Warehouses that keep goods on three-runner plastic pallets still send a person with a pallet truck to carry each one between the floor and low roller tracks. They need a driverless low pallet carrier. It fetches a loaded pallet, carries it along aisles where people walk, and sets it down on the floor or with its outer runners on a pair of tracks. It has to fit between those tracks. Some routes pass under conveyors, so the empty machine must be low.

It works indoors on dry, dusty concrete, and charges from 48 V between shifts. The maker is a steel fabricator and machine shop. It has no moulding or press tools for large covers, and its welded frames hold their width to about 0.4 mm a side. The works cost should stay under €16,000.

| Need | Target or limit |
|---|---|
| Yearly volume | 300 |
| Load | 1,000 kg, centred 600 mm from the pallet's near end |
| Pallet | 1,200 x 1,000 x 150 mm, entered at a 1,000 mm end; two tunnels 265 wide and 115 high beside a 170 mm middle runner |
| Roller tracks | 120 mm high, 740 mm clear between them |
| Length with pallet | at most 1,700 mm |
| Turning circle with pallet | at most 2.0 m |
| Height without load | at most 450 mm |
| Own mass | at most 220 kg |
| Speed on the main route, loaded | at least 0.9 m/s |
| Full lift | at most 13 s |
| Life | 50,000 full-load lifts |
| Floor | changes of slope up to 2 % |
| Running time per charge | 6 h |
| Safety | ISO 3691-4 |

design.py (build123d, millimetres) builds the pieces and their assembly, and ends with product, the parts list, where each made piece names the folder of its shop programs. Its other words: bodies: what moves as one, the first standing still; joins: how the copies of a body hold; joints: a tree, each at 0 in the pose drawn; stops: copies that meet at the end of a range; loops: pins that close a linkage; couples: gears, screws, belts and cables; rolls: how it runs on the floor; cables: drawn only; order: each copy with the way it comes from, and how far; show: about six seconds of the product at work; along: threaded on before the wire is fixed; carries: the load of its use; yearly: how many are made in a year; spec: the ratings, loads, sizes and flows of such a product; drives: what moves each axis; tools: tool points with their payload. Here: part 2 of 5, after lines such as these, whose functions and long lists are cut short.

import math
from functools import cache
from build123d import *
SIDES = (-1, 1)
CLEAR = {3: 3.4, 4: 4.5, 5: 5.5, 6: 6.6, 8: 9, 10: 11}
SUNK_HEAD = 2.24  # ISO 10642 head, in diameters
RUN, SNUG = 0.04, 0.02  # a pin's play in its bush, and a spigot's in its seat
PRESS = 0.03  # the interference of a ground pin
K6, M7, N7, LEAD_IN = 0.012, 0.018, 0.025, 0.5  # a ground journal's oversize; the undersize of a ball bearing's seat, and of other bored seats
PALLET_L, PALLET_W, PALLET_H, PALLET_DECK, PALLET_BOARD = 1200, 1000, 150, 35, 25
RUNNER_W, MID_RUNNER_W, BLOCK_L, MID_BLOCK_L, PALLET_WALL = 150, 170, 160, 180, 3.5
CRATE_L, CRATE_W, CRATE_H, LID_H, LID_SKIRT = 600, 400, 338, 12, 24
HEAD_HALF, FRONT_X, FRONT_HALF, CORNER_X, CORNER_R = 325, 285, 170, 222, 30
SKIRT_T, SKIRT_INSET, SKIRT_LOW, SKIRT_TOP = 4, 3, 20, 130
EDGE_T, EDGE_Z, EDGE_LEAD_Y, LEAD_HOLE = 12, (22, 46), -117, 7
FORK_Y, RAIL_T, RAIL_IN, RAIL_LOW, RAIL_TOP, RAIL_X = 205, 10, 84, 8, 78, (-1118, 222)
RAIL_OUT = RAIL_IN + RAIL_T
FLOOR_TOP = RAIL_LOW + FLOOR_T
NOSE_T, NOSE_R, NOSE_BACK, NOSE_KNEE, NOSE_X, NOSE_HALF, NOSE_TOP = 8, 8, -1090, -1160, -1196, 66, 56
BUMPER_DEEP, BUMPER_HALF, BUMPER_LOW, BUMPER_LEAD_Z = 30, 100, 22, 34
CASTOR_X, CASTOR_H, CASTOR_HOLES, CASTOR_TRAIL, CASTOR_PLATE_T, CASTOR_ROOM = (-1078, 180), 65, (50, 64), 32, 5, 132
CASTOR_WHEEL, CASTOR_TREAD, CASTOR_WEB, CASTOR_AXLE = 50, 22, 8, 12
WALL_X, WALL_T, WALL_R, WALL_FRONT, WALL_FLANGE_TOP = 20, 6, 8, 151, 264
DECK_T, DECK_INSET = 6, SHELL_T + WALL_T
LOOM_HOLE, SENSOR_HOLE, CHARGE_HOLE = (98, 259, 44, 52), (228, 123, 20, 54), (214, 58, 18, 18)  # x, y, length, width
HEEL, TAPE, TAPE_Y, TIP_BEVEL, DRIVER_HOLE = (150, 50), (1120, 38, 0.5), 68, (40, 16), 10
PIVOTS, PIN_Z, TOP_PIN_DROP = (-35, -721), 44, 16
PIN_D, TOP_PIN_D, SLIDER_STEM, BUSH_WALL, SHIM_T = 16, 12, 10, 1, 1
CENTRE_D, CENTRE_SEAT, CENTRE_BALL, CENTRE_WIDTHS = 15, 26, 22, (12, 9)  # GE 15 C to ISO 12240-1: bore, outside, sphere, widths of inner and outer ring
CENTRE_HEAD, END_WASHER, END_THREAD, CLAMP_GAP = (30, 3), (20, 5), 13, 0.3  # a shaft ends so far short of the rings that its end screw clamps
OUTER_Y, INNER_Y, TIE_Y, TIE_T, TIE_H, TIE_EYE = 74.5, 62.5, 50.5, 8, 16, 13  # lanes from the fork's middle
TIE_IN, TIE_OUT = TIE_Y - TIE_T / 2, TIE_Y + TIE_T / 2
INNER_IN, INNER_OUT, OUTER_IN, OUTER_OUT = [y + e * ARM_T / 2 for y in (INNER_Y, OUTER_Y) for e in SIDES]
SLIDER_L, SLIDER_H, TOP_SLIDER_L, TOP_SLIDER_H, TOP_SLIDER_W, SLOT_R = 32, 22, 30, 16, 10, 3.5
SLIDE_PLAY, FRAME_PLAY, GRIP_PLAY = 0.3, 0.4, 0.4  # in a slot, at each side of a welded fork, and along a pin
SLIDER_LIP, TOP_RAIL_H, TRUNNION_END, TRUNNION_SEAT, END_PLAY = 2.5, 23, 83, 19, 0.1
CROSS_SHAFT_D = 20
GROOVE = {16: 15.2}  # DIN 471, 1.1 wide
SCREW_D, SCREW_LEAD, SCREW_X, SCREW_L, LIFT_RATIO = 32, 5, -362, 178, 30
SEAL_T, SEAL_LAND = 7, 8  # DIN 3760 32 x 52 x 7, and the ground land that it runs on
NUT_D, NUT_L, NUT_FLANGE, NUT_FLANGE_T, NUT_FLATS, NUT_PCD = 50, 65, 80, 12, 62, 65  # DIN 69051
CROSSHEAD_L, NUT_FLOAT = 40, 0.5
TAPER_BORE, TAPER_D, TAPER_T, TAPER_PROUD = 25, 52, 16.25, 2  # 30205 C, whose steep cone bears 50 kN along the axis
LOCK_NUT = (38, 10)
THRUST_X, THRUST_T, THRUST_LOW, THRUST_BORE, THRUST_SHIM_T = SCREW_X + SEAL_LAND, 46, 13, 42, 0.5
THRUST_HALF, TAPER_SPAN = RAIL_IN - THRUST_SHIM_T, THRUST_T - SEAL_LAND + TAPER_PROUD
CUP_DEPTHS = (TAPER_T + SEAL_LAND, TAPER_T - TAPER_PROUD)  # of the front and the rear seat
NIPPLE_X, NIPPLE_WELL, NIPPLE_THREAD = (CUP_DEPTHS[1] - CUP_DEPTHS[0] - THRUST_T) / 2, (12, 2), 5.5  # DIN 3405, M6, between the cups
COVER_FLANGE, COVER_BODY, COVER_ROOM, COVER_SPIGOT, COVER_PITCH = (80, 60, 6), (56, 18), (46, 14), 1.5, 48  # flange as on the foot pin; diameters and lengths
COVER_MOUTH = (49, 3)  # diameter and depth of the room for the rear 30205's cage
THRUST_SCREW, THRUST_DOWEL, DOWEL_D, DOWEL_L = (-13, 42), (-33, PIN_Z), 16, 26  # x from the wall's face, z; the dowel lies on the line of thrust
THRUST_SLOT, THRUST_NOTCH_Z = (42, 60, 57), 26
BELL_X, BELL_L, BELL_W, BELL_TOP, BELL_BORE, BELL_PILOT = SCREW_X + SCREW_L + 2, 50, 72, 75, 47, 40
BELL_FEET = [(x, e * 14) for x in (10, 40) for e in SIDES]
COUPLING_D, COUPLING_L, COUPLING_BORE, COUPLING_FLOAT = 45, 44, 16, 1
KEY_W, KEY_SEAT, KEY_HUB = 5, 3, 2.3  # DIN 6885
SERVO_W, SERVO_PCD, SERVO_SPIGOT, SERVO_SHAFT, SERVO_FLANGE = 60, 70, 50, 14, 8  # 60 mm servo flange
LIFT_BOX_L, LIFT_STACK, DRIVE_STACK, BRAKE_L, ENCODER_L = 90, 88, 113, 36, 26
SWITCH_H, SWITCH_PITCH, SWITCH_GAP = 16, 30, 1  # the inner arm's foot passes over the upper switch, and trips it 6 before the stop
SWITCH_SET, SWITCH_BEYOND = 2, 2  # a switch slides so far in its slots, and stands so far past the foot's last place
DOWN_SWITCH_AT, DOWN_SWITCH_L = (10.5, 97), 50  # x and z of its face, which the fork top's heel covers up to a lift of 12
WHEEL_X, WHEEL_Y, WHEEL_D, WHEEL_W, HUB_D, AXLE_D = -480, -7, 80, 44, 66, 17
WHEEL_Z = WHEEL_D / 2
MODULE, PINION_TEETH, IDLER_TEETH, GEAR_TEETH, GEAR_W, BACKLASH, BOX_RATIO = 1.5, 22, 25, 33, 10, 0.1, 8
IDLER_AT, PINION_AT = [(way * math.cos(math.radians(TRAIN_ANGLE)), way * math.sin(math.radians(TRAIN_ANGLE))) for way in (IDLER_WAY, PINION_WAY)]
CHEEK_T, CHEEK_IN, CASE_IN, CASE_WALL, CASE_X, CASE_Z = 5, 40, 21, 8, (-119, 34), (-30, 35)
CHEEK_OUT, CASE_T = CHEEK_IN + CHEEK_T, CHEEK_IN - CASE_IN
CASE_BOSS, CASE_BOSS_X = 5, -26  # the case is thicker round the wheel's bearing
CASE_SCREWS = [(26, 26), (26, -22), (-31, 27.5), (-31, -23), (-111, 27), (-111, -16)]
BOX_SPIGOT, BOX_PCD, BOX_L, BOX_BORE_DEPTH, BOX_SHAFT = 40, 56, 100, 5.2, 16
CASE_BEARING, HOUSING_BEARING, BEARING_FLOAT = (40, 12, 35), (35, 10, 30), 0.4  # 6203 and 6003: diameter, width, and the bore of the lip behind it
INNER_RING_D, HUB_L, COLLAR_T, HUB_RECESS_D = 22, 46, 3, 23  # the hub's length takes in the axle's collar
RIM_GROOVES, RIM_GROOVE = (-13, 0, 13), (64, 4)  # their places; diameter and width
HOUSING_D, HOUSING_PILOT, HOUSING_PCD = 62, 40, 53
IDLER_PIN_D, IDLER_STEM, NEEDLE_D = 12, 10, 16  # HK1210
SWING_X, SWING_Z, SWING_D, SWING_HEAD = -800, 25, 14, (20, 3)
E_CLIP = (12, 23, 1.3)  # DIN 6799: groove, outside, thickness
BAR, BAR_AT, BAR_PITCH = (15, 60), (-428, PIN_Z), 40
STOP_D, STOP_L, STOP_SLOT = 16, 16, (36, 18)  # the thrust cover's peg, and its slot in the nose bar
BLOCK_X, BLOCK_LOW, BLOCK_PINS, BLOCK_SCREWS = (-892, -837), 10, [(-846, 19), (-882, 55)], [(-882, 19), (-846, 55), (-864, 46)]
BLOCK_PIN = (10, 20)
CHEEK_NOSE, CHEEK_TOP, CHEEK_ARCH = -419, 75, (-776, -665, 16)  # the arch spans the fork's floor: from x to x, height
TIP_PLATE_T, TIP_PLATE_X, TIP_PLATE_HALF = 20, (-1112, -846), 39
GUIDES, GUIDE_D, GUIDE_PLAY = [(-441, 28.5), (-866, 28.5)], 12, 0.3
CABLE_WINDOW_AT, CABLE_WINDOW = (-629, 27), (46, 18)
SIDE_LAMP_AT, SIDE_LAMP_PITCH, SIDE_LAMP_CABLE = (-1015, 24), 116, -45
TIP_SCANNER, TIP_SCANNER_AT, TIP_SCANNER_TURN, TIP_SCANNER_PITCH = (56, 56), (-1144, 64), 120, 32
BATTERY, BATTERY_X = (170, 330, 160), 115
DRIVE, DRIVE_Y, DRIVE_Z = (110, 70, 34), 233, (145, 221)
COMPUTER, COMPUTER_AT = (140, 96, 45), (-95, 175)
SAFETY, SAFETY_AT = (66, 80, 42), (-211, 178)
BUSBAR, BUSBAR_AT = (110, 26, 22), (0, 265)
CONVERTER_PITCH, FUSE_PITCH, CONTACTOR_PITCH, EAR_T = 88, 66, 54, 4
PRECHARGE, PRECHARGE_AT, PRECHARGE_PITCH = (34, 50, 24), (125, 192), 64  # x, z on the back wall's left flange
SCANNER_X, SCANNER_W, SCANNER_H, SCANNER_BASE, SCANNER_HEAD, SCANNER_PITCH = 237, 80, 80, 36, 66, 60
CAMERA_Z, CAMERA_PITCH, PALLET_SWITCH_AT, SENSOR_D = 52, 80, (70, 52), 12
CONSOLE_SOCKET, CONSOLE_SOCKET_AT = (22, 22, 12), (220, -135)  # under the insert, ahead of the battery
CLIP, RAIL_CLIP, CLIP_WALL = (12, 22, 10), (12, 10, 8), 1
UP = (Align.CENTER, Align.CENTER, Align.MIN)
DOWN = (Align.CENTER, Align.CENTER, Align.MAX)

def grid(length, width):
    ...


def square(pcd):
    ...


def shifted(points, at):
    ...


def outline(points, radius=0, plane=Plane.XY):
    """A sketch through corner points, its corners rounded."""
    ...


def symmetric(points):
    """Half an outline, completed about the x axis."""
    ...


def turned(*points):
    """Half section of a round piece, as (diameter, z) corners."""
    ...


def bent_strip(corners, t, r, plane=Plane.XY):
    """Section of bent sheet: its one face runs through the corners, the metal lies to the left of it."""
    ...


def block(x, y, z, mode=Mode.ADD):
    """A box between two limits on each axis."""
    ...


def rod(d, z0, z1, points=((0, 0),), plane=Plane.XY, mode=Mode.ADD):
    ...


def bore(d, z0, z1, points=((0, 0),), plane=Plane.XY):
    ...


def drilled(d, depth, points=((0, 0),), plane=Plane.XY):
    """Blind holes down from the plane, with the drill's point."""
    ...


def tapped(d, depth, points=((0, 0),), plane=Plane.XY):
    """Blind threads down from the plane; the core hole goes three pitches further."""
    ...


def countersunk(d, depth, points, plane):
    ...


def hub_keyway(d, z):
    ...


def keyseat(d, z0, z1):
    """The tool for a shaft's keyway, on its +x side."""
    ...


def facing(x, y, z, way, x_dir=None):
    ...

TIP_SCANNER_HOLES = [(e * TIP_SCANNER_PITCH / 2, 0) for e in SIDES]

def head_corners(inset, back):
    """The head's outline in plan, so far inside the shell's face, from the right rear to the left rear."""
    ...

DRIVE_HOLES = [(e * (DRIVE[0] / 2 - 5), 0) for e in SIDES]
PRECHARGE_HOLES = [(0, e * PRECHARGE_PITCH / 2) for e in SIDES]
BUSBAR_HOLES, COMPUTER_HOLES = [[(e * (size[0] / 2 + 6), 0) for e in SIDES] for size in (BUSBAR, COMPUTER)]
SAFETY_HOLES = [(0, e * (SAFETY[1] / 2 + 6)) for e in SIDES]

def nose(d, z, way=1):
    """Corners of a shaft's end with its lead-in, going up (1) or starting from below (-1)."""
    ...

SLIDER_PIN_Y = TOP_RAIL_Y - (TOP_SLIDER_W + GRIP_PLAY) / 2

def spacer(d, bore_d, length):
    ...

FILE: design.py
@cache
def make_slider_spacer():
    return spacer(18, TOP_PIN_D + 0.2, OUTER_IN - SLIDER_PIN_Y - TOP_SLIDER_W - GRIP_PLAY)


SLIDER_IN = INNER_OUT + END_PLAY
SLIDER_DEEP = RAIL_OUT + FRAME_PLAY - SLIDER_IN


@cache
def make_lower_slider():
    """z = 0 is its inner end, which spaces the arm; the lip runs on the rail's outer face."""
    with BuildPart() as slider:
        with BuildSketch():
            RectangleRounded(SLIDER_L, SLIDER_H - SLIDE_PLAY, SLOT_R + 0.5)
        extrude(amount=SLIDER_DEEP)
        with BuildSketch(Plane.XY.offset(SLIDER_DEEP)):
            RectangleRounded(SLIDER_L, SLIDER_H + 3, SLOT_R + 0.5)
        extrude(amount=SLIDER_LIP)
        bore(PIN_D, 0, TRUNNION_END - SLIDER_IN)
        bore(CLEAR[6], 0, SLIDER_DEEP + SLIDER_LIP)
    return slider.part


@cache
def make_upper_slider():
    with BuildPart() as slider:
        with BuildSketch():
            RectangleRounded(TOP_SLIDER_L, TOP_SLIDER_H - SLIDE_PLAY, SLOT_R + 0.5)
            Circle(TOP_PIN_D / 2, mode=Mode.SUBTRACT)
        extrude(amount=TOP_SLIDER_W / 2, both=True)
    return slider.part


@cache
def make_trunnion():
    """z = 0 is the crosshead's side. It is pressed in through the tie bar."""
    d, end = PIN_D - RUN, TRUNNION_END - TIE_IN
    with BuildPart() as pin:
        revolve(turned(*nose(PIN_D + PRESS, -TRUNNION_SEAT, -1), (PIN_D + PRESS, TIE_T - 0.5), (d, TIE_T), *nose(d, end)), Axis.Z)
        tapped(6, 11, plane=Plane.XY.offset(end))
    return pin.part


@cache
def make_cross_shaft():
    d = PIN_D - RUN
    with BuildPart() as shaft:
        half = [(CROSS_SHAFT_D, TIE_IN), (PIN_D + PRESS, TIE_IN), (PIN_D + PRESS, TIE_OUT - 0.5), (d, TIE_OUT), *nose(d, TRUNNION_END)]
        revolve(turned(*[(size, -z) for size, z in reversed(half)], *half), Axis.Z)
        for e in SIDES:
            tapped(6, 11, plane=facing(0, 0, e * TRUNNION_END, (0, 0, e)))
    return shaft.part


# ---------------------------------------------------------------- lift drive: z of these blocks is the screw's axis, y is up
def seat(d, depth, plane):
    """A bearing seat down from the plane, with its lead-in."""
    bore(d, 0, -depth, plane=plane)
    with Locations(plane):
        Cone(d / 2, d / 2 + LEAD_IN, LEAD_IN, align=DOWN, mode=Mode.SUBTRACT)


@cache
def make_crosshead():
    """The nut's flange pushes on its face; sideways the nut floats, so that the sliders carry the scissors' feet."""
    high, face = NUT_FLATS / 2, facing(0, 0, -CROSSHEAD_L / 2, (0, 0, -1))
    with BuildPart() as head:
        extrude(outline(symmetric([(-TIE_IN, 13), (-32, high), (32, high), (TIE_IN, 13)]), 3), CROSSHEAD_L / 2, both=True)
        bore(NUT_D + 2 * NUT_FLOAT, 0, -CROSSHEAD_L, plane=face)
        tapped(6, 13, square(NUT_PCD), face)
        bore(PIN_D, -TIE_IN, TIE_IN, plane=Plane.YZ)
    return head.part


COVER_SCREWS = grid(COVER_PITCH, COVER_PITCH)


@cache
def make_thrust_wall():
    """z = 0 is the face toward the screw. It holds both taper bearings, back to back, and their seal. The tie bars pass its slots, the cables its notches."""
    low, top, notch = THRUST_LOW - PIN_Z, RAIL_TOP - PIN_Z, THRUST_NOTCH_Z - PIN_Z
    y0, y1, high = THRUST_SLOT
    half = [(y0, low), (y0, high - PIN_Z), (y1, high - PIN_Z), (y1, notch), (THRUST_HALF - 2, notch), (THRUST_HALF, notch + 4), (THRUST_HALF, top)]
    with BuildPart() as wall:
        extrude(outline([*half, *[(-x, y) for x, y in reversed(half)]]), THRUST_T, dir=(0, 0, -1))
        fillet([e for e in wall.edges().filter_by(Axis.Z) if abs(e.center().Y - high + PIN_Z) < 0.01], 8.5)
        back, crown = facing(0, 0, -THRUST_T, (0, 0, -1)), facing(0, top, NIPPLE_X, (0, 1, 0))
        for face, depth in zip((Plane.XY, back), CUP_DEPTHS):
            seat(TAPER_D - N7, depth, face)
        bore(THRUST_BORE, 0, -THRUST_T)
        tapped(5, 12, COVER_SCREWS, back)
        bore(NIPPLE_WELL[0], 0, -NIPPLE_WELL[1], plane=crown)
        bore(6, 0, -NIPPLE_WELL[1] - NIPPLE_THREAD, plane=crown)
        bore(5, 0, -top, plane=crown)
        for e in SIDES:
            bore(10, 0, y1 - THRUST_HALF, plane=facing(e * THRUST_HALF, THRUST_SCREW[1] - PIN_Z, THRUST_SCREW[0], (e, 0, 0)))
            drilled(DOWEL_D - N7, DOWEL_L - RAIL_T, plane=facing(e * THRUST_HALF, THRUST_DOWEL[1] - PIN_Z, THRUST_DOWEL[0], (e, 0, 0)))
    return wall.part


@cache
def thrust_cover_blank():
    (flange, _, t), (body, long), spigot = COVER_FLANGE, COVER_BODY, TAPER_D - N7 - RUN
    with BuildPart() as cover:
        revolve(turned(*nose(spigot, -COVER_SPIGOT, -1), (spigot, 0), (flange, 0), (flange, t), (body, t), *nose(body, long)[:2], (STOP_D, long), *nose(STOP_D, long + STOP_L)), Axis.Z)
    return cover.part


@cache
def make_thrust_cover():
    """z = 0 lies on the thrust wall's back, on flange sealant. It shuts the rear bearing and the lock nut in; its peg stops the bogie."""
    with BuildPart() as cover:
        add(thrust_cover_blank())
        Box(2 * COVER_FLANGE[0], COVER_FLANGE[1], 2 * COVER_FLANGE[0], mode=Mode.INTERSECT)
        for d, depth in (COVER_ROOM, COVER_MOUTH):
            bore(d, -COVER_SPIGOT, depth)
        bore(CLEAR[5], 0, COVER_FLANGE[2], COVER_SCREWS)
    return cover.part


@cache
def make_thrust_shim():
    """Picked, 0.2 to 1 thick, to fill the gap between the wall and a coated rail."""
    with BuildPart() as shim:
        with BuildSketch():
            with Locations((-THRUST_T / 2, PIN_Z + 2)):
                RectangleRounded(THRUST_T, 30, 2)
        extrude(amount=THRUST_SHIM_T / 2, both=True)
        bore(CLEAR[10], -1, 1, [THRUST_SCREW])
        bore(DOWEL_D + 1, -1, 1, [THRUST_DOWEL])
    return shim.part


BELL_COUNTERBORE, BELL_PILOT_L = 6, 4


@cache
def make_bell_housing():
    """z = 0 is the face toward the screw; the gearbox is centred in the far end. It takes the gearbox's torque, and none of the thrust."""
    with BuildPart() as bell:
        with BuildSketch():
            with Locations((0, (FLOOR_TOP + BELL_TOP) / 2 - PIN_Z)):
                RectangleRounded(BELL_W, BELL_TOP - FLOOR_TOP, 4)
        extrude(amount=BELL_L)
        bore(BELL_BORE, 0, BELL_L - BELL_PILOT_L)
        seat(BELL_PILOT, BELL_L, Plane.XY.offset(BELL_L))
        bore(CLEAR[5], 0, BELL_L, square(SERVO_PCD))
        bore(9.5, 0, BELL_COUNTERBORE, square(SERVO_PCD))
        tapped(4, 9, [(y, z) for z, y in BELL_FEET], Plane.XZ.offset(PIN_Z - FLOOR_TOP))
    return bell.part


def hub_bore(d, z0, z1):
    """Corners of a through bore with its lead-ins, from the top down."""
    return [(d + 2 * LEAD_IN, z1), (d, z1 - LEAD_IN), (d, z0 + LEAD_IN), (d + 2 * LEAD_IN, z0)]


# ---------------------------------------------------------------- wheel module: z of these pieces points outboard, from the fork's middle
def from_wheel(points):
    return [(x - WHEEL_X, z - WHEEL_Z) for x, z in points]


BAR_SCREWS, HOUSING_SCREWS = [(0, e * BAR_PITCH / 2) for e in SIDES], square(HOUSING_PCD)
CHEEK_SCREWS = from_wheel(shifted(BAR_SCREWS, BAR_AT) + BLOCK_SCREWS)


def cheek(geared, face):
    """The gear cheek also closes the gear case. The screws are sunk into one face, so that the bogie passes between the tie bars."""
    back, sunk = BLOCK_X[0], facing(0, 0, face * CHEEK_T / 2, (0, 0, face))
    x0, x1, arch = CHEEK_ARCH
    over_floor = [(x0 - arch + RAIL_LOW, RAIL_LOW), (x0, arch), (x1, arch), (x1 + arch - BLOCK_LOW, BLOCK_LOW)]
    corners = [(CHEEK_NOSE, BLOCK_LOW), (CHEEK_NOSE, CHEEK_TOP), (-830, CHEEK_TOP), (back, CASTOR_H), (back, RAIL_LOW), *over_floor]
    with BuildPart() as plate:
        extrude(outline(from_wheel(corners), 4), CHEEK_T / 2, both=True)
        countersunk(5, CHEEK_T, [(x, face * y) for x, y in CHEEK_SCREWS + CASE_SCREWS * geared], sunk)
        bore(SWING_D + 2 * BUSH_WALL, -CHEEK_T, CHEEK_T, from_wheel([(SWING_X, SWING_Z)]))
        bore(BLOCK_PIN[0] + SNUG, -CHEEK_T, CHEEK_T, from_wheel(BLOCK_PINS))
        if geared:
            bore(IDLER_STEM, -CHEEK_T, CHEEK_T, [IDLER_AT])
            with BuildSketch():
                with Locations(from_wheel([CABLE_WINDOW_AT])):
                    RectangleRounded(*CABLE_WINDOW, 8)
            extrude(amount=CHEEK_T, both=True, mode=Mode.SUBTRACT)
        else:
            countersunk(4, CHEEK_T, HOUSING_SCREWS, sunk)
            bore(HOUSING_PILOT + 0.3, -CHEEK_T, CHEEK_T)
    return plate.part


def make_right_gear_cheek():
    return cheek(True, 1)


def make_left_gear_cheek():
    return cheek(True, -1)


def make_right_bearing_cheek():
    return cheek(False, -1)


def make_left_bearing_cheek():
    return cheek(False, 1)


def tip_d(teeth):
    return MODULE * (teeth + 2)


GEAR_ROOM, PINION_ROOM = 1.25, (51, 7)  # round the teeth; a rounded square that lets the key reach the gearbox's screws


@cache
def make_right_gear_case():
    """z = 0 is the face that the gearbox stands on."""
    with BuildPart() as case:
        with BuildSketch():
            with Locations((sum(CASE_X) / 2, sum(CASE_Z) / 2)):
                RectangleRounded(CASE_X[1] - CASE_X[0], CASE_Z[1] - CASE_Z[0], 6)
        extrude(amount=CASE_T)
        extrude(case.faces().sort_by(Axis.Z)[0], CASE_BOSS)
        block((CASE_X[0], CASE_BOSS_X), CASE_Z, (-CASE_BOSS, 0), Mode.SUBTRACT)
        with BuildSketch(Plane.XY.offset(CASE_WALL)):
            Circle(tip_d(GEAR_TEETH) / 2 + GEAR_ROOM)
            with Locations(IDLER_AT):
                Circle(tip_d(IDLER_TEETH) / 2 + GEAR_ROOM)
            with Locations(PINION_AT):
                RectangleRounded(PINION_ROOM[0], *PINION_ROOM)
        extrude(amount=CASE_T, mode=Mode.SUBTRACT)
        seat(CASE_BEARING[0] - M7, CASE_BEARING[1], facing(0, 0, -CASE_BOSS, (0, 0, -1)))
        bore(CASE_BEARING[2], 0, CASE_WALL)
        bore(IDLER_STEM, 0, CASE_WALL, [IDLER_AT])
        bore(BOX_SPIGOT, 0, CASE_WALL, [PINION_AT])
        bore(CLEAR[5], 0, CASE_WALL, shifted(square(BOX_PCD), PINION_AT))
        bore(9.5, CASE_WALL - BOX_BORE_DEPTH, CASE_WALL, shifted(square(BOX_PCD), PINION_AT))
        tapped(5, 12, CASE_SCREWS, Plane.XY.offset(CASE_T))
    return case.part


@cache
def make_left_gear_case():
    with BuildPart() as case:
        add(mirror(make_right_gear_case(), Plane.XZ, mode=Mode.PRIVATE))
    return case.part


@cache
def make_bearing_housing():
    """z = 0 is the face toward the wheel; the pilot enters the cheek. The bearing slides in its seat."""
    d, wide, lip = HOUSING_BEARING
    floor, end = wide + BEARING_FLOAT, wide + 3
    with BuildPart() as housing:
        revolve(turned(*hub_bore(d, 0, floor)[2:], *nose(HOUSING_D, 0, -1)[1:], (HOUSING_D, wide), (HOUSING_PILOT, wide), *nose(HOUSING_PILOT, end)[:2], (lip, end), (lip, floor), (d, floor)), Axis.Z)
        bore(4, 0, wide, HOUSING_SCREWS)
    return housing.part


GEAR_IN = CASE_IN + CASE_WALL
GEAR_OUT = GEAR_IN + 0.5 + GEAR_W
WHEEL_KEY_L, GEAR_KEY_L, PINION_KEY_L, LIFT_KEY_L = 25, 10, 14, 16
PINION_IN, GEAR_BOSS_IN = GEAR_OUT - PINION_KEY_L, CASE_IN - CASE_BOSS + CASE_BEARING[1]
AXLE_KEYSEATS = [(WHEEL_Y - WHEEL_KEY_L / 2, WHEEL_Y + WHEEL_KEY_L / 2), (GEAR_OUT - GEAR_KEY_L - KEY_W / 2, GEAR_OUT + KEY_W)]


@cache
def make_axle():
    """Its geared end stays in the case. Wheel and inboard bearing slide onto the other, and the end screw clamps them against the collar."""
    free, tight, case = AXLE_D - SNUG, AXLE_D + K6, WHEEL_Y + HUB_L / 2
    end, collar = CLAMP_GAP - CHEEK_IN, case - COLLAR_T
    with BuildPart() as axle:
        revolve(turned(*nose(free, end, -1), (free, collar), (INNER_RING_D, collar), (INNER_RING_D, case), (tight, case), *nose(tight, GEAR_OUT)), Axis.Z)
        tapped(8, END_THREAD, plane=facing(0, 0, end, (0, 0, -1)))
        for ends in AXLE_KEYSEATS:
            extrude(keyseat(AXLE_D, *ends), KEY_SEAT + 1, mode=Mode.SUBTRACT)
    return axle.part


@cache
def wheel_hub_blank():
    half, boss, (d, wide) = WHEEL_W / 2, HUB_L / 2, RIM_GROOVE
    rim = [corner for z in RIM_GROOVES for corner in ((HUB_D, z - wide / 2), (d, z - wide / 2), (d, z + wide / 2), (HUB_D, z + wide / 2))]
    with BuildPart() as hub:
        revolve(turned(*hub_bore(AXLE_D, -boss, half), (INNER_RING_D, -boss), (INNER_RING_D, -half), (HUB_D, -half), *rim, (HUB_D, half)), Axis.Z)
    return hub.part


@cache
def make_wheel_hub():
    """Its rim is grooved, knurled, blasted and primed for the tyre's bond. The recess takes the axle's collar."""
    floor = HUB_L / 2 - COLLAR_T
    with BuildPart() as hub:
        add(wheel_hub_blank())
        bore(HUB_RECESS_D, floor, HUB_L / 2)
        seat(AXLE_D, HUB_L, Plane.XY.offset(floor))
        hub_keyway(AXLE_D, (-HUB_L / 2, HUB_L / 2))
    return hub.part


@cache
def make_tyre():
    with BuildPart() as tyre:
        rod(WHEEL_D, -WHEEL_W / 2, WHEEL_W / 2)
        fillet(tyre.edges().filter_by(GeomType.CIRCLE), 3)
        bore(RIM_GROOVE[0], -WHEEL_W, WHEEL_W)
        add(wheel_hub_blank(), mode=Mode.SUBTRACT)
    return tyre.part


def gear_outline(teeth):
    """Involute teeth of 20 degrees; the first stands on +x."""
    pitch, pressure = MODULE * teeth / 2, math.radians(20)
    base, root, tip = pitch * math.cos(pressure), pitch - 1.25 * MODULE, pitch + MODULE

    def flank(r, middle, way):
        angle = math.acos(min(base / r, 1))
        half = (math.pi * MODULE / 2 - BACKLASH) / (2 * pitch) + math.tan(pressure) - pressure - math.tan(angle) + angle
        return r * math.cos(middle + way * half), r * math.sin(middle + way * half)

    radii = [base + (tip - base) * f for f in (0, 0.15, 0.4, 0.7, 1)]
    with BuildSketch() as wheel:
        with BuildLine():
            for k in range(teeth):
                middle, following = 2 * math.pi * k / teeth, 2 * math.pi * (k + 1) / teeth
                for way in SIDES:
                    Line(flank(root, middle, way), flank(base, middle, way))
                    Spline(*[flank(r, middle, way) for r in radii])
                Line(flank(tip, middle, -1), flank(tip, middle, 1))
                Line(flank(root, middle, 1), flank(root, following, -1))
        make_face()
    return wheel.sketch


def gear(teeth, bore_d, boss_from=None, boss_d=None):
    with BuildPart() as wheel:
        extrude(Pos(0, 0, GEAR_OUT) * gear_outline(teeth), GEAR_W, dir=(0, 0, -1))
        if boss_from:
            rod(boss_d, boss_from, GEAR_OUT)
            hub_keyway(bore_d, (boss_from, GEAR_OUT))
        revolve(turned((0, GEAR_OUT), *hub_bore(bore_d, boss_from or GEAR_OUT - GEAR_W, GEAR_OUT), (0, boss_from or GEAR_OUT - GEAR_W)), Axis.Z, mode=Mode.SUBTRACT)
    return wheel.part


@cache
def make_pinion():
    return gear(PINION_TEETH, BOX_SHAFT - N7, PINION_IN, 28)


@cache
def make_idler():
    return gear(IDLER_TEETH, NEEDLE_D - N7)


@cache
def make_wheel_gear():
    return gear(GEAR_TEETH, AXLE_D - N7, GEAR_BOSS_IN, 24)


@cache
def make_idler_pin():
    """z = 0 is the gear case's floor. The needles run on its middle, which is shut in between case and cheek."""
    race, tight, free = CHEEK_IN - GEAR_IN, IDLER_STEM + PRESS, IDLER_STEM - SNUG
    with BuildPart() as pin:
        revolve(turned(*nose(tight, 0.5 - CASE_WALL, -1), (tight, 0), (IDLER_PIN_D, 0), (IDLER_PIN_D, race), (free, race), *nose(free, race + CHEEK_T)), Axis.Z)
    return pin.part


@cache
def make_nose_bar():
    """It ties the cheeks ahead of the wheel, and catches its spray. Its slot round the thrust cover's peg limits the bogie both ways."""
    with BuildPart() as bar:
        Box(*BAR, 2 * CHEEK_IN)
        with BuildSketch(Plane.YZ):
            SlotOverall(*STOP_SLOT)
        extrude(amount=BAR[0], both=True, mode=Mode.SUBTRACT)
        for e in SIDES:
            tapped(5, 13, BAR_SCREWS, facing(0, 0, e * CHEEK_IN, (0, 0, e)))
    return bar.part


@cache
def make_swing_block():
    """Lies in x and z of the robot. Its dowels pass the castor's moment to the cheeks, which slide off them."""
    with BuildPart() as bar:
        block(BLOCK_X, (BLOCK_LOW, CASTOR_H), (-CHEEK_IN, CHEEK_IN))
        for e in SIDES:
            end = facing(0, 0, e * CHEEK_IN, (0, 0, e))
            tapped(5, 13, [(x, e * z) for x, z in BLOCK_SCREWS], end)
            drilled(BLOCK_PIN[0] - N7, BLOCK_PIN[1] - CHEEK_T + 1, [(x, e * z) for x, z in BLOCK_PINS], end)
    return bar.part


@cache
def make_tip_plate():
    """Welded on the swing block, it reaches over the lift's cross shaft to the tip's castor."""
    with BuildPart() as plate:
        with BuildSketch():
            with Locations((sum(TIP_PLATE_X) / 2, 0)):
                RectangleRounded(TIP_PLATE_X[1] - TIP_PLATE_X[0], 2 * TIP_PLATE_HALF, 4)
        extrude(amount=TIP_PLATE_T)
        bore(6, 0, TIP_PLATE_T, shifted(grid(*CASTOR_HOLES), (CASTOR_X[0], 0)))
    return plate.part


@cache
def make_swing_pin():
    """z = 0 is the rail's outer face. A clip holds it behind the rail, between the lug's legs."""
    d, (head, high), grip = SWING_D - SNUG, SWING_HEAD, RAIL_T + GRIP_PLAY
    groove, beyond = E_CLIP[0], grip + E_CLIP[2] + 0.05
    with BuildPart() as pin:
        revolve(turned(*nose(head, -high, -1), (head, 0), (d, 0), (d, grip), (groove, grip), (groove, beyond), (d, beyond), *nose(d, RAIL_OUT - CHEEK_IN)), Axis.Z)
    return pin.part


@cache
def make_guide_post():
    """z = 0 is the rail's inner face. A cheek slides on its tip, which takes the wheel's side load into the rail."""
    with BuildPart() as post:
        revolve(turned(*nose(GUIDE_D, 0, -1), *nose(GUIDE_D, RAIL_IN - CHEEK_OUT - GUIDE_PLAY)), Axis.Z)
        tapped(6, 12, plane=facing(0, 0, 0, (0, 0, -1)))
    return post.part


# ---------------------------------------------------------------- bought: fastenings and bearings
def hex_socket(across, top, depth):
    with BuildSketch(Plane.XY.offset(top - depth)) as hexagon:
        RegularPolygon(across / 2, 6, major_radius=False)
    return hexagon.sketch


@cache
def make_screw(standard, d, length):
    tip = [(0, -length), (0.8 * d, -length), (d, 0.1 * d - length)]
    with BuildPart() as screw:
        if standard == "ISO4762":
            head = {3: 5.5, 4: 7, 5: 8.5, 6: 10, 8: 13}[d]
            top, key = d, 0.8 * d
            revolve(turned(*tip, (d, 0), (head, 0), (head, 0.9 * d), (0.9 * head, d), (0, d)), Axis.Z)
        elif standard == "ISO7380":
            head = {3: 5.7, 4: 7.6, 5: 9.5, 6: 10.5, 8: 14, 10: 17.5}[d]
            top, key = 0.55 * d, 0.6 * d
            with BuildSketch(Plane.XZ):
                with BuildLine():
                    Polyline((0.4 * d, top), (0, top), *[(x / 2, z) for x, z in tip], (d / 2, 0), (head / 2, 0), (head / 2, 0.08 * d))
                    RadiusArc((head / 2, 0.08 * d), (0.4 * d, top), -1.1 * d)
                make_face()
            revolve(axis=Axis.Z)
        else:
            top, key = 0, 0.6 * d
            revolve(turned(*tip, (d, (1 - SUNK_HEAD) * d / 2), (SUNK_HEAD * d, 0), (0, 0)), Axis.Z)
        extrude(hex_socket(key, top, 0.4 * d), d, mode=Mode.SUBTRACT)
    return screw.part


@cache
def make_shoulder_screw(head, high, d, shoulder, size, length):
    """z = 0 is the shoulder's end, which seats on the tapped piece."""
    with BuildPart() as screw:
        revolve(turned(*nose(size, -length, -1), (size, 0), (d - RUN, 0), (d - RUN, shoulder), (head, shoulder), *nose(head, shoulder + high)), Axis.Z)
        extrude(hex_socket(size - 2, shoulder + high, 3), high, mode=Mode.SUBTRACT)
    return screw.part


@cache
def make_e_clip():
    groove, d, t = E_CLIP
    with BuildPart() as clip:
        rod(d, 0, t)
        bore(groove, 0, t)
        block((0, d), (-5.1, 5.1), (0, t), Mode.SUBTRACT)
    return clip.part


@cache
def make_lock_nut():
    d, high = LOCK_NUT
    with BuildPart() as nut:
        rod(d, 0, high)
        bore(TAPER_BORE, 0, high)
        with PolarLocations(d / 2, 4):
            Box(4, 5, 2 * high, mode=Mode.SUBTRACT)
    return nut.part


@cache
def make_ring(d, bore_d, length):
    """Washers, shims, spacers and bearing rings."""
    return spacer(d, bore_d, length)


@cache
def make_hex_nut(d, across, high):
    with BuildPart() as nut:
        extrude(hex_socket(across, high, high), high)
        bore(d, 0, high)
    return nut.part


@cache
def make_clinch_nut():
    with BuildPart() as nut:
        revolve(turned((4, -0.9), (5.4, -0.9), (5.4, 0), (7.9, 0), (7.9, 2), (4, 2)), Axis.Z)
    return nut.part


@cache
def make_dowel(d, length, pulled=True):
    with BuildPart() as pin:
        rod(d, 0, length)
        chamfer(pin.edges().filter_by(GeomType.CIRCLE), 1)
        if pulled:
            bore(5, 0, 12)  # M6, for the puller
    return pin.part


@cache
def make_key(length, square_ends=False):
    with BuildPart() as key:
        with BuildSketch():
            (Rectangle if square_ends else SlotOverall)(length, KEY_W)
        extrude(amount=KEY_W)
    return key.part


@cache
def make_circlip(size):
    inner, lug, wide = GROOVE[size] / 2, 3.7, 2.2
    with BuildPart() as clip:
        with BuildSketch():
            with Locations((0, 0.2 * wide)):
                Circle(inner + 0.8 * wide)
            Rectangle(10, 2 * (inner + lug), align=(Align.CENTER, Align.MAX))
            Circle(inner + lug, mode=Mode.INTERSECT)
            Circle(inner, mode=Mode.SUBTRACT)
            Rectangle(3.3, 2 * size, align=(Align.CENTER, Align.MAX), mode=Mode.SUBTRACT)
            with PolarLocations(inner + lug - 1.7, 2, -90 - 320 / size, 640 / size, endpoint=True):
                Circle(0.85, mode=Mode.SUBTRACT)
        extrude(amount=1)
    return clip.part


@cache
def make_bush(size, length):
    """Flanged, lined with PTFE; the flange seats on z = 0."""
    d = size + 2 * BUSH_WALL
    with BuildPart() as bush:
        revolve(turned((size, BUSH_WALL - length), (d, BUSH_WALL - length), (d, 0), (size + 8, 0), (size + 8, BUSH_WALL), (size, BUSH_WALL)), Axis.Z)
    return bush.part


def spherical_ring(plain_d, ball_d, wide):
    """A ring with one plain and one spherical face, about its middle."""
    half, rim = wide / 2, math.sqrt(ball_d**2 - wide**2) / 2
    with BuildPart() as ring:
        with BuildSketch(Plane.XZ):
            with BuildLine():
                ThreePointArc((rim, -half), (ball_d / 2, 0), (rim, half))
                Polyline((rim, half), (plain_d / 2, half), (plain_d / 2, -half), (rim, -half))
            make_face()
        revolve(axis=Axis.Z)
    return ring.part


@cache
def make_centre_inner_ring():
    return spherical_ring(CENTRE_D, CENTRE_BALL - RUN, CENTRE_WIDTHS[0])


@cache
def make_centre_outer_ring():
    return spherical_ring(CENTRE_SEAT, CENTRE_BALL, CENTRE_WIDTHS[1])

@cache
def make_shaft_seal():
    """z = 0 is its back, which faces the bearing: the lip keeps dirt out, and lifts to let spent grease go. It is fitted over a sleeve."""
    with BuildPart() as seal:
        revolve(turned((35, 0), *nose(TAPER_D, 0, -1)[1:], *nose(TAPER_D, SEAL_T)[:2], (47, SEAL_T), (47, 2), (38, 2), (38, 6), (34, 6), (SCREW_D, 5), (SCREW_D, 4.5), (35, 2)), Axis.Z)
    return seal.part


@cache
def make_grease_nipple():
    with BuildPart() as nipple:
        extrude(hex_socket(7, 3, 3), 3)
        rod(6, 0.5 - NIPPLE_THREAD, 0)
        with Locations((0, 0, 3)):
            Cone(1, 2.5, 1.5, align=DOWN, mode=Mode.SUBTRACT)
    return nipple.part


@cache
def make_taper_cup():
    with BuildPart() as cup:
        revolve(turned((40.2, 0), (TAPER_D - 2, 0), (TAPER_D, 1), (TAPER_D, 12), (48.6, 12)), Axis.Z)
    return cup.part


@cache
def make_taper_cone():
    """The inner ring, with its rollers and cage drawn as one cone."""
    with BuildPart() as cone:
        revolve(turned((TAPER_BORE, 1.25), (31, 1.25), (31, 2.5), (41.87, 2.5), (48.5, 12), (38, 14), (38, TAPER_T), (TAPER_BORE, TAPER_T)), Axis.Z)
    return cone.part


# ---------------------------------------------------------------- bought: drives and castors. The output points to +z.
SCREW_SHOULDER, SCREW_BACK = BELL_X - SCREW_X, -TAPER_SPAN - LOCK_NUT[1] - 1
SCREW_END = SCREW_SHOULDER + LIFT_KEY_L + 3


@cache
def make_ball_screw():
    """It is bought with its ends machined and the seal's land ground. The first cone is pressed on; the second slides, and the lock nut sets it."""
    tight, free = TAPER_BORE + K6, TAPER_BORE - SNUG
    with BuildPart() as screw:
        revolve(turned(*nose(TAPER_BORE, SCREW_BACK, -1), (TAPER_BORE, 1 - TAPER_SPAN), (free, 2 - TAPER_SPAN), (free, -TAPER_T - 1), (tight, -TAPER_T), (tight, 0), (SCREW_D, 0), (SCREW_D, SCREW_L),
                       (TAPER_BORE, SCREW_L), (TAPER_BORE, SCREW_SHOULDER), (COUPLING_BORE, SCREW_SHOULDER), *nose(COUPLING_BORE, SCREW_END)), Axis.Z)
        extrude(keyseat(COUPLING_BORE, SCREW_END - 2 - LIFT_KEY_L, SCREW_END - 2), KEY_SEAT + 1, mode=Mode.SUBTRACT)
    return screw.part


@cache
def make_ball_nut():
    with BuildPart() as nut:
        rod(NUT_FLANGE, -NUT_FLANGE_T, 0)
        Box(NUT_FLANGE, NUT_FLATS, 2 * NUT_L, mode=Mode.INTERSECT)
        rod(NUT_D, 0, NUT_L - NUT_FLANGE_T)
        bore(SCREW_D, -NUT_FLANGE_T, NUT_L)
        bore(CLEAR[8], -NUT_FLANGE_T, 0, square(NUT_PCD) + [(e * NUT_PCD / 2, 0) for e in SIDES])  # four are used: the flange bears the thrust
    return nut.part


@cache
def make_coupling():
    # an Oldham coupling: its two hubs and the disc that slides between them are drawn as one
    with BuildPart() as coupling:
        rod(COUPLING_D, 0, COUPLING_L)
        bore(COUPLING_BORE + SNUG, 0, COUPLING_L)
        hub_keyway(COUPLING_BORE, (0, COUPLING_L))
    return coupling.part


def servo_section(z, fluted):
    """The 60 mm square; fluted corners let a key reach the flange's screws."""
    with BuildSketch(Plane.XY.offset(z)) as section:
        RectangleRounded(SERVO_W, SERVO_W, 5)
        if fluted:
            with Locations(*grid(SERVO_W, SERVO_W)):
                RectangleRounded(21, 21, 5, mode=Mode.SUBTRACT)
    return section.sketch


JUNCTION = (SERVO_W / 2, 39, 20)  # the motor's cable box on +x: from, 4 short of its end, half width


@cache
def make_motor(stack):
    with BuildPart() as motor:
        extrude(servo_section(0, False), -SERVO_FLANGE)
        extrude(servo_section(0, True), -stack)
        rod(SERVO_SPIGOT, 0, 3)
        bore(CLEAR[5], -SERVO_FLANGE, 0, square(SERVO_PCD))
        block((JUNCTION[0], JUNCTION[1] + 4), (-JUNCTION[2], JUNCTION[2]), (-stack, 30 - stack))
        bore(SERVO_SHAFT + 0.1, -stack, 3)
        bore(31, -14, 10 - stack)
    return motor.part


@cache
def make_rotor(stack):
    with BuildPart() as rotor:
        rod(SERVO_SHAFT, -stack - BRAKE_L - 10, 28)
        rod(30, -14.2, 10.2 - stack)  # magnets
        block((0, SERVO_SHAFT / 2 + 2), (-KEY_W / 2, KEY_W / 2), (8, 26))
    return rotor.part


@cache
def make_brake():
    with BuildPart() as brake:
        extrude(servo_section(0, True), -BRAKE_L)
        chamfer(brake.faces().sort_by(Axis.Z)[-1].edges(), 1)
        bore(SERVO_SHAFT + 0.1, -BRAKE_L, 0)
    return brake.part


@cache
def make_encoder():
    with BuildPart() as encoder:
        rod(54, -ENCODER_L, 0)
        fillet(encoder.edges().sort_by(Axis.Z)[0], 4)
        bore(SERVO_SHAFT + 0.1, -11, 0)
    return encoder.part


def motor_seat(plane):
    """A gearbox's input side, down from the plane: pilot, room for the hub, and four threads."""
    bore(SERVO_SPIGOT, 0, -4, plane=plane)
    bore(26.2, 0, -34, plane=plane)
    bore(5, 0, -12, square(SERVO_PCD), plane)


def input_hub():
    """z = 0 is the motor's face; the motor's keyed shaft enters from below."""
    rod(26, 4.5, 34)
    bore(SERVO_SHAFT, 0, 29)
    hub_keyway(SERVO_SHAFT, (0, 29))


@cache
def make_lift_gearbox():
    with BuildPart() as box:
        extrude(servo_section(0, False), -14)
        rod(SERVO_W - 2, 0, -LIFT_BOX_L)
        extrude(servo_section(-LIFT_BOX_L, False), 28)
        rod(BELL_PILOT - SNUG, 0, 3)
        bore(20.1, -20, 3)
        bore(46.2, -14, 34 - LIFT_BOX_L)
        bore(5, 0, -14, square(SERVO_PCD))
        motor_seat(facing(0, 0, -LIFT_BOX_L, (0, 0, -1)))
    return box.part


LIFT_SHOULDER = BELL_L - COUPLING_L - 2 * COUPLING_FLOAT
LIFT_KEY_Z = LIFT_SHOULDER + COUPLING_FLOAT + LIFT_KEY_L / 2


@cache
def make_lift_gearbox_output():
    with BuildPart() as carrier:
        revolve(turned((0, -36), (46, -36), (46, -14.1), (20, -14.1), (20, LIFT_SHOULDER), (COUPLING_BORE, LIFT_SHOULDER), *nose(COUPLING_BORE, 28)), Axis.Z)
        extrude(keyseat(COUPLING_BORE, LIFT_KEY_Z - LIFT_KEY_L / 2, LIFT_KEY_Z + LIFT_KEY_L / 2), KEY_SEAT + 1, mode=Mode.SUBTRACT)
    return carrier.part


@cache
def make_lift_gearbox_input():
    with BuildPart() as sun:
        rod(26, 30, 36)
        rod(46, 34.1, LIFT_BOX_L - 36.2)
        input_hub()
    return sun.part


@cache
def make_wheel_gearbox():
    """A planetary stage along x, then a bevel stage onto z."""
    half = SERVO_W / 2
    inlet = facing(-BOX_L, 0, -half, (-1, 0, 0))
    with BuildPart() as box:
        Box(SERVO_W, SERVO_W, SERVO_W, align=DOWN)
        fillet(box.edges().filter_by(Axis.Z), 3)
        rod(SERVO_W - 2, -BOX_L, -half + 1, [(0, -half)], Plane.YZ)
        extrude(inlet.location * servo_section(0, False), 28, dir=(1, 0, 0))
        rod(BOX_SPIGOT - SNUG, 0, 3)
        bore(20.1, -16, 3)
        bore(17.1, -54, 0)
        bore(40.2, -8, -16)
        bore(46.2, 34 - BOX_L, -36, [(0, -half)], Plane.YZ)
        bore(20.2, -BOX_L, 0, [(0, -half)], Plane.YZ)
        bore(5, 0, -10, square(BOX_PCD))
        motor_seat(inlet)
    return box.part


@cache
def make_wheel_gearbox_output():
    shoulder, end = PINION_IN - CASE_IN, GEAR_OUT - CASE_IN
    with BuildPart() as shaft:
        revolve(turned((0, -53.9), (17, -53.9), (17, -15.9), (40, -15.9), (40, -8.1), (20, -8.1), (20, shoulder), (BOX_SHAFT + K6, shoulder), *nose(BOX_SHAFT + K6, end)), Axis.Z)
        block((BOX_SHAFT / 2 - KEY_SEAT, BOX_SHAFT), (-KEY_W / 2, KEY_W / 2), (shoulder, end), Mode.SUBTRACT)
    return shaft.part


@cache
def make_wheel_gearbox_input():
    with BuildPart() as sun:
        rod(20, 30, BOX_L - 9)
        rod(46, 34.1, BOX_L - 36.1)
        input_hub()
    return sun.part


RACE_Z, TWIN_Y = CASTOR_H - CASTOR_PLATE_T - 4, (CASTOR_WEB + CASTOR_TREAD) / 2 + 0.2


@cache
def make_castor_top():
    """The castor's top and yoke have their origin on the floor, under the swivel."""
    with BuildPart() as plate:
        with BuildSketch(Plane.XY.offset(CASTOR_H)):
            RectangleRounded(CASTOR_HOLES[0] + 16, CASTOR_HOLES[1] + 14, 7)
        extrude(amount=-CASTOR_PLATE_T)
        rod(66, RACE_Z, CASTOR_H)
        bore(24.1, RACE_Z, CASTOR_H)
        bore(34.2, CASTOR_H - 4, CASTOR_H)
        bore(CLEAR[6], RACE_Z, CASTOR_H, grid(*CASTOR_HOLES))
    return plate.part


@cache
def make_castor_yoke():
    axle, under_race, end = [(-CASTOR_TRAIL, CASTOR_WHEEL / 2)], CASTOR_WHEEL + 1, TWIN_Y + CASTOR_TREAD / 2
    with BuildPart() as yoke:
        revolve(turned((0, under_race), (60, under_race), (66, RACE_Z - 2), (66, RACE_Z), (24, RACE_Z), (24, CASTOR_H - 3.9), (34, CASTOR_H - 3.9), (34, CASTOR_H - 1), (0, CASTOR_H - 1)), Axis.Z)
        extrude(outline([(-28, RACE_Z - 2), (24, RACE_Z - 2), (10 - CASTOR_TRAIL, 12), (-14 - CASTOR_TRAIL, 12), (-14 - CASTOR_TRAIL, 34)], 3, Plane.XZ), CASTOR_WEB / 2, both=True)
        rod(CASTOR_AXLE, -end, end, axle, Plane.XZ)
        for e in SIDES:
            rod(18, e * (end - 1.8), e * end, axle, Plane.XZ)
    return yoke.part


@cache
def make_castor_wheels():
    """One of the twins. They turn apart, and their treads are crowned, so that the castor swivels by rolling."""
    half, edge = CASTOR_TREAD / 2, CASTOR_WHEEL / 2 - 1.5
    with BuildPart() as twin:
        with BuildSketch(Plane.XZ):
            with BuildLine():
                ThreePointArc((edge, -half), (CASTOR_WHEEL / 2, 0), (edge, half))
                Polyline((edge, half), (0, half), (0, -half), (edge, -half))
            make_face()
        revolve(axis=Axis.Z)
        bore(36, half - 2, half)
        bore(CASTOR_AXLE + 0.06, -half, half)
    return twin.part


# ---------------------------------------------------------------- bought: electrics. They seat on z = 0.
BATTERY_POSTS, POST_H = [(60, e * 135) for e in SIDES], 12
BATTERY_PORT, SOCKET_SUNK = (-52, -60), 2
BATTERY_GRIP, BATTERY_GRIP_Y = (100, 56, 42), 104


@cache
def make_battery():
    with BuildPart() as pack:
        Box(*BATTERY, align=UP)
        fillet(pack.edges().filter_by(Axis.Z), 6)
        rod(16, BATTERY[2], BATTERY[2] + POST_H, BATTERY_POSTS)
        with Locations((*BATTERY_PORT, BATTERY[2])):
            Box(24, 30, POST_H, align=UP)  # auxiliary, enable and CAN socket
        with Locations((BATTERY[0] / 2, 0, 16)):
            Box(2 * SOCKET_SUNK, 2 * CHARGE_HOLE[1] + 16, 20, mode=Mode.SUBTRACT)  # charging sockets
        with Locations(*[(0, e * BATTERY_GRIP_Y, BATTERY[2]) for e in SIDES]):
            Box(*BATTERY_GRIP, align=DOWN, mode=Mode.SUBTRACT)
        rod(14, -BATTERY_GRIP[0] / 2, BATTERY_GRIP[0] / 2, [(e * BATTERY_GRIP_Y, BATTERY[2] - 8) for e in SIDES], Plane.YZ)  # sunk handles
    return pack.part


def boxed_unit(size, holes, ports):
    """A case with ears to screw it down by, and its sockets as (x, y, z) limits."""
    with BuildPart() as unit:
        Box(*size, align=UP)
        fillet(unit.edges().filter_by(Axis.Z), 3)
        with BuildSketch():
            SlotCenterPoint((0, 0), holes[0], 12)
        extrude(amount=EAR_T)
        bore(CLEAR[4], 0, EAR_T, holes)
        for port in ports:
            block(*port)
    return unit.part


@cache
def make_servo_drive():
    with BuildPart() as drive:
        Box(DRIVE[0], DRIVE[1], EAR_T, align=UP)
        Box(DRIVE[0] - 20, DRIVE[1], DRIVE[2] - 4, align=UP)
        with Locations((0, 0, DRIVE[2] - 4)), GridLocations(0, 22, 1, 3):
            Box(DRIVE[0] - 28, 14, 4, align=UP)  # rows of keyed sockets
        bore(CLEAR[4], 0, EAR_T, DRIVE_HOLES)
    return drive.part


@cache
def make_computer():
    with BuildPart() as computer:
        add(boxed_unit(COMPUTER, COMPUTER_HOLES, [((-60, 60), (COMPUTER[1] / 2, COMPUTER[1] / 2 + 4), (16, 36))]))
        with Locations((0, 0, COMPUTER[2])), GridLocations(8, 0, 15, 1):
            Box(4, COMPUTER[1], 10, mode=Mode.SUBTRACT)  # cooling fins
    return computer.part


@cache
def make_safety_controller():
    return boxed_unit(SAFETY, SAFETY_HOLES, [((-29, 29), (e * 22, e * 34), (0, SAFETY[2] + 4)) for e in SIDES])


@cache
def make_busbar():
    return boxed_unit(BUSBAR, BUSBAR_HOLES, [((-50, 50), (-10, 10), (0, BUSBAR[2] + 3))])


@cache
def make_converter():
    return boxed_unit((64, 74, 30), [(0, e * CONVERTER_PITCH / 2) for e in SIDES], [((-24, 24), (-30, -18), (30, 34)), ((-36, -32), (18, 34), (10, 22))])


@cache
def make_fuse_holder():
    return boxed_unit((52, 24, 22), [(e * FUSE_PITCH / 2, 0) for e in SIDES], [((e * 12, e * 22), (-6, 6), (22, 30)) for e in SIDES])


@cache
def make_contactor():
    with BuildPart() as contactor:
        add(boxed_unit((38, 40, 20), [(0, e * CONTACTOR_PITCH / 2) for e in SIDES], []))
        rod(38, 0, 56)
        rod(9, 56, 64, [(0, e * 11) for e in SIDES])
    return contactor.part


@cache
def make_precharge_unit():
    return boxed_unit(PRECHARGE, PRECHARGE_HOLES, [])


@cache
def make_scanner():
    with BuildPart() as scanner:
        Box(SCANNER_W, SCANNER_W, SCANNER_BASE, align=UP)
        fillet(scanner.edges().filter_by(Axis.Z), 5)
        revolve(turned((0, 30), (56, 30), (56, 38), (64, 72), (SCANNER_HEAD, 72), (SCANNER_HEAD, SCANNER_H - 2), (SCANNER_HEAD - 4, SCANNER_H), (0, SCANNER_H)), Axis.Z)
        bore(4, 0, 9, grid(SCANNER_PITCH, SCANNER_PITCH))
    return scanner.part


@cache
def make_tip_scanner():
    d, high = TIP_SCANNER
    with BuildPart() as scanner:
        revolve(turned((0, 0), (d, 0), (d, high - 22), (d - 10, high - 20), (d - 2, high - 4), (d - 2, high - 1), (d - 4, high), (0, high)), Axis.Z)
        bore(5, 0, 8, TIP_SCANNER_HOLES)
    return scanner.part


@cache
def make_camera():
    with BuildPart() as camera:
        with BuildSketch():
            SlotOverall(CAMERA_PITCH + 16, 25)
        extrude(amount=24)
        bore(10, 0, 1, [(-22, 0), (0, 0), (22, 0)])
        bore(4, 0, 8, [(e * CAMERA_PITCH / 2, 0) for e in SIDES])
    return camera.part


BARREL_L = 20


@cache
def make_barrel(d=SENSOR_D, length=BARREL_L, proud=3):
    """A sensor, button or socket with a threaded barrel; its flange seats on the panel's front."""
    with BuildPart() as barrel:
        revolve(turned((0, -length), (d, -length), (d, 0), (d + 4, 0), (d + 4, 2), (d, 2), (d, proud), (d - 3, proud), (d - 3, proud - 1), (0, proud - 1)), Axis.Z)
    return barrel.part


@cache
def make_lift_switch():
    with BuildPart() as switch:
        with BuildSketch():
            Rectangle(SWITCH_PITCH + 14, 10)
            with GridLocations(SWITCH_PITCH, 0, 2, 1):
                SlotCenterToCenter(2 * SWITCH_SET, CLEAR[3], mode=Mode.SUBTRACT)
        extrude(amount=EAR_T)
        Box(16, 10, SWITCH_H, align=UP)
    return switch.part


@cache
def make_down_switch():
    """z = 0 is its sensing face."""
    with BuildPart() as switch:
        rod(SENSOR_D, 0, DOWN_SWITCH_L)
        chamfer(switch.edges().filter_by(GeomType.CIRCLE), LEAD_IN)
    return switch.part


@cache
def make_console_connector():
    """Socket and plug have the same outside."""
    with BuildPart() as half:
        Box(*CONSOLE_SOCKET, align=DOWN)
        chamfer(half.edges().filter_by(Axis.Z).group_by(Axis.X)[-1], 3)  # keyed
    return half.part


@cache
def make_nose_bumper():
    """It covers the nose's front and bevels, and is no wider than the nose."""
    half = RAIL_OUT + NOSE_T
    with BuildPart() as bumper:
        extrude(outline(symmetric([(NOSE_KNEE - NOSE_R, BUMPER_HALF), (NOSE_KNEE - BUMPER_DEEP, BUMPER_HALF), (NOSE_X - BUMPER_DEEP, NOSE_HALF)]), plane=Plane.XY.offset(BUMPER_LOW)),
                NOSE_TOP - BUMPER_LOW, dir=(0, 0, 1))
        fillet(bumper.edges().filter_by(Axis.Z).sort_by(Axis.X)[:4], NOSE_R + NOSE_T)
        extrude(outline(symmetric([(NOSE_BACK, half), (NOSE_KNEE, half), (NOSE_X, NOSE_HALF)]), NOSE_R + NOSE_T), NOSE_TOP, dir=(0, 0, 1), mode=Mode.SUBTRACT)
    return bumper.part


@cache
def make_side_lamp():
    with BuildPart() as lamp:
        with BuildSketch():
            SlotOverall(SIDE_LAMP_PITCH + 14, 14)
        extrude(amount=2)
        with BuildSketch():
            RectangleRounded(SIDE_LAMP_PITCH - 10, 13, 4)
        extrude(amount=5)
        bore(CLEAR[3], 0, 2, [(e * SIDE_LAMP_PITCH / 2, 0) for e in SIDES])
    return lamp.part


@cache
def make_safety_edge():
    with BuildPart() as edge:
        extrude(bent_strip(head_corners(SKIRT_INSET - EDGE_T, WALL_FRONT + 4), EDGE_T, CORNER_R - SKIRT_INSET, Plane.XY.offset(EDGE_Z[0])), EDGE_Z[1] - EDGE_Z[0], dir=(0, 0, 1))
    return edge.part


@cache
def make_hole_liner(length, width, t=DECK_T):
    with BuildPart() as liner:
        for grow, z, high in ((0, 0, t), (5, t, 1.5)):
            with BuildSketch(Plane.XY.offset(z)):
                RectangleRounded(length + grow, width + grow, 8 + grow / 2)
                RectangleRounded(length - 3, width - 3, 6.5, mode=Mode.SUBTRACT)
            extrude(amount=high)
    return liner.part


@cache
def make_cable_clip(length, width, high):
    with BuildPart() as clip:
        Box(length, width, high, align=UP)
        block((-length, length), (CLIP_WALL - width / 2, width / 2 - CLIP_WALL), (CLIP_WALL, high - CLIP_WALL + 0.3), Mode.SUBTRACT)
        block((-length, length), (-1, 1), (high / 2, high), Mode.SUBTRACT)
    return clip.part


@cache
def make_grip_tape():
    with BuildPart() as tape:
        Box(*TAPE, align=DOWN)
    return tape.part


RING_PALM, RING_END, RING_TUBE = 1.6, 14, 4.2


@cache
def make_ring_terminal():
    with BuildPart() as terminal:
        rod(8, 0, RING_PALM)
        block((0, 8), (-2, 2), (0, RING_PALM))
        rod(RING_TUBE, 7, RING_END, [(0, RING_TUBE / 2 + 0.1)], Plane.YZ)
        bore(4.3, 0, RING_PALM)
    return terminal.part


@cache
def make_aerial():
    with BuildPart() as aerial:
        Box(30, 70, 3, align=DOWN)
        fillet(aerial.edges().filter_by(Axis.Z), 4)
    return aerial.part


@cache
def make_button_body():
    """The 22 mm barrel and collar that the console's three switches share."""
    with BuildPart() as body:
        rod(29.5, 0, 11)
        fillet(body.edges().group_by(Axis.Z)[-1], 1.2)
        rod(22, -13, 0)
        bore(18.2, 3, 11)
    return body.part


@cache
def make_contact_blocks():
    with BuildPart() as contacts:
        block((-14.5, 14.5), (-14.5, 14.5), (-19, -13))
        for e in SIDES:
            block((e * 0.2, e * 10), (-19, 19), (-47, -19))
    return contacts.part


@cache
def make_stop_head():
    with BuildPart() as head:
        rod(40, 20, 39)
        fillet(head.edges().group_by(Axis.Z)[-1], 9.5)
        fillet(head.edges().group_by(Axis.Z)[0], 1.5)
        rod(18, 8, 20)
    return head.part


@cache
def make_reset_cap():
    with BuildPart() as cap:
        rod(18, 6, 12)
        fillet(cap.edges().group_by(Axis.Z)[-1], 1)
    return cap.part


@cache
def make_key_lock():
    with BuildPart() as lock:
        rod(18, 3, 12)
        block((-1, 1), (-4, 4), (12, 26))
        with BuildSketch(Plane.YZ):
            with Locations((0, 34)):
                RectangleRounded(24, 20, 7)
            with Locations((0, 39)):
                Circle(2.5, mode=Mode.SUBTRACT)
        extrude(amount=1, both=True)
    return lock.part


# ---------------------------------------------------------------- the load
@cache
def make_pallet():
    under = PALLET_H - PALLET_DECK
    with BuildPart() as pallet:
        with BuildSketch():
            RectangleRounded(PALLET_L - 10, PALLET_W - 10, 30)
        extrude(amount=PALLET_H)
        for e in SIDES:
            block((-PALLET_L, PALLET_L), (e * MID_RUNNER_W / 2, e * (PALLET_W / 2 - RUNNER_W)), (0, under), Mode.SUBTRACT)
            with BuildSketch(Plane.XZ):
                with Locations((e * (MID_BLOCK_L + PALLET_L - 2 * BLOCK_L) / 4, (PALLET_BOARD + under) / 2)):
                    RectangleRounded((PALLET_L - MID_BLOCK_L) / 2 - BLOCK_L, under - PALLET_BOARD, 10)
            extrude(amount=PALLET_W, both=True, mode=Mode.SUBTRACT)
        bay = (PALLET_L - MID_BLOCK_L) / 2 - BLOCK_L
        columns = [(0, MID_BLOCK_L), *[(e * (PALLET_L - BLOCK_L - 5) / 2, BLOCK_L - 5) for e in SIDES]]
        rows = [(0, MID_RUNNER_W), *[(e * (PALLET_W - RUNNER_W - 5) / 2, RUNNER_W - 5) for e in SIDES]]
        bays = [(e * (MID_BLOCK_L + bay) / 2, bay) for e in SIDES]
        tunnels = [(e * (MID_RUNNER_W + PALLET_W - 2 * RUNNER_W) / 4, (PALLET_W - MID_RUNNER_W) / 2 - RUNNER_W) for e in SIDES]
        for cells, z in (([(c, r) for c in columns + bays for r in rows + tunnels], (under + PALLET_WALL, PALLET_H)), ([(c, r) for c in columns for r in rows], (PALLET_WALL, PALLET_H)),
                         ([(c, r) for c in bays for r in rows], (0, PALLET_BOARD - PALLET_WALL))):  # moulded hollow
            with BuildSketch(Plane.XY.offset(z[0])):
                for (x, length), (y, width) in cells:
                    with Locations((x, y)):
                        RectangleRounded(length - 2 * PALLET_WALL, width - 2 * PALLET_WALL, 30 - PALLET_WALL)
            extrude(amount=z[1] - z[0], mode=Mode.SUBTRACT)
    return pallet.part


@cache
def make_crate():
    """A folding crate: framed ends with twin corner ribs, long sides with ribs and a hinge line, and a rim stepped for the lid."""
    length, width, sunk = CRATE_L - 4, CRATE_W - 4, 7
    with BuildPart() as crate:
        with BuildSketch():
            RectangleRounded(length, width, 14)
        extrude(amount=CRATE_H - LID_SKIRT - 2)
        with BuildSketch():
            RectangleRounded(length - 6, width - 6, 11)
        extrude(amount=CRATE_H)
        block((sunk + 2 - length / 2, length / 2 - sunk - 2), (sunk + 2 - width / 2, width / 2 - sunk - 2), (2.5, CRATE_H), Mode.SUBTRACT)
        for e in SIDES:
            with BuildSketch(facing(e * length / 2, 0, 0, (-e, 0, 0), (0, -e, 0))):
                with Locations((0, 166)):
                    Rectangle(290, 256)
                    with GridLocations(316, 0, 2, 1):
                        Rectangle(14, 256)
                    with GridLocations(354, 0, 2, 1):
                        Rectangle(12, 256)
                with Locations((0, 20)):
                    Rectangle(366, 18)
            extrude(amount=sunk, mode=Mode.SUBTRACT)
            with BuildSketch(facing(0, e * width / 2, 0, (0, -e, 0), (e, 0, 0))):
                with Locations((0, 94), (0, 232)):
                    for x, wide in ((0, 100), (78, 44), (172, 132), (258, 28)):
                        with GridLocations(2 * x, 64, 2 if x else 1, 2):
                            Rectangle(wide, 59)
            extrude(amount=sunk, mode=Mode.SUBTRACT)
    return crate.part


@cache
def make_crate_lid():
    with BuildPart() as lid:
        with BuildSketch():
            RectangleRounded(CRATE_L - 2, CRATE_W - 2, 15)
        extrude(amount=LID_H)
        with BuildSketch():
            RectangleRounded(CRATE_L - 2, CRATE_W - 2, 15)
            RectangleRounded(CRATE_L - 7, CRATE_W - 7, 12.5, mode=Mode.SUBTRACT)
        extrude(amount=-LID_SKIRT)
        with BuildSketch(Plane.XY.offset(LID_H)):
            RectangleRounded(CRATE_L - 44, CRATE_W - 44, 8)
        extrude(amount=2 - LID_H, mode=Mode.SUBTRACT)
    return lid.part


# ---------------------------------------------------------------- where the copies stand
def across(x, y, z, way):
    """The piece's z points along y."""
    return Pos(x, y, z) * Rot(-90 * way, 0, 0)


def along(x, y, z, way=1):
    """The piece's z points along x, and its y up."""
    return Location(Plane((x, y, z), x_dir=(0, way, 0), z_dir=(way, 0, 0)))
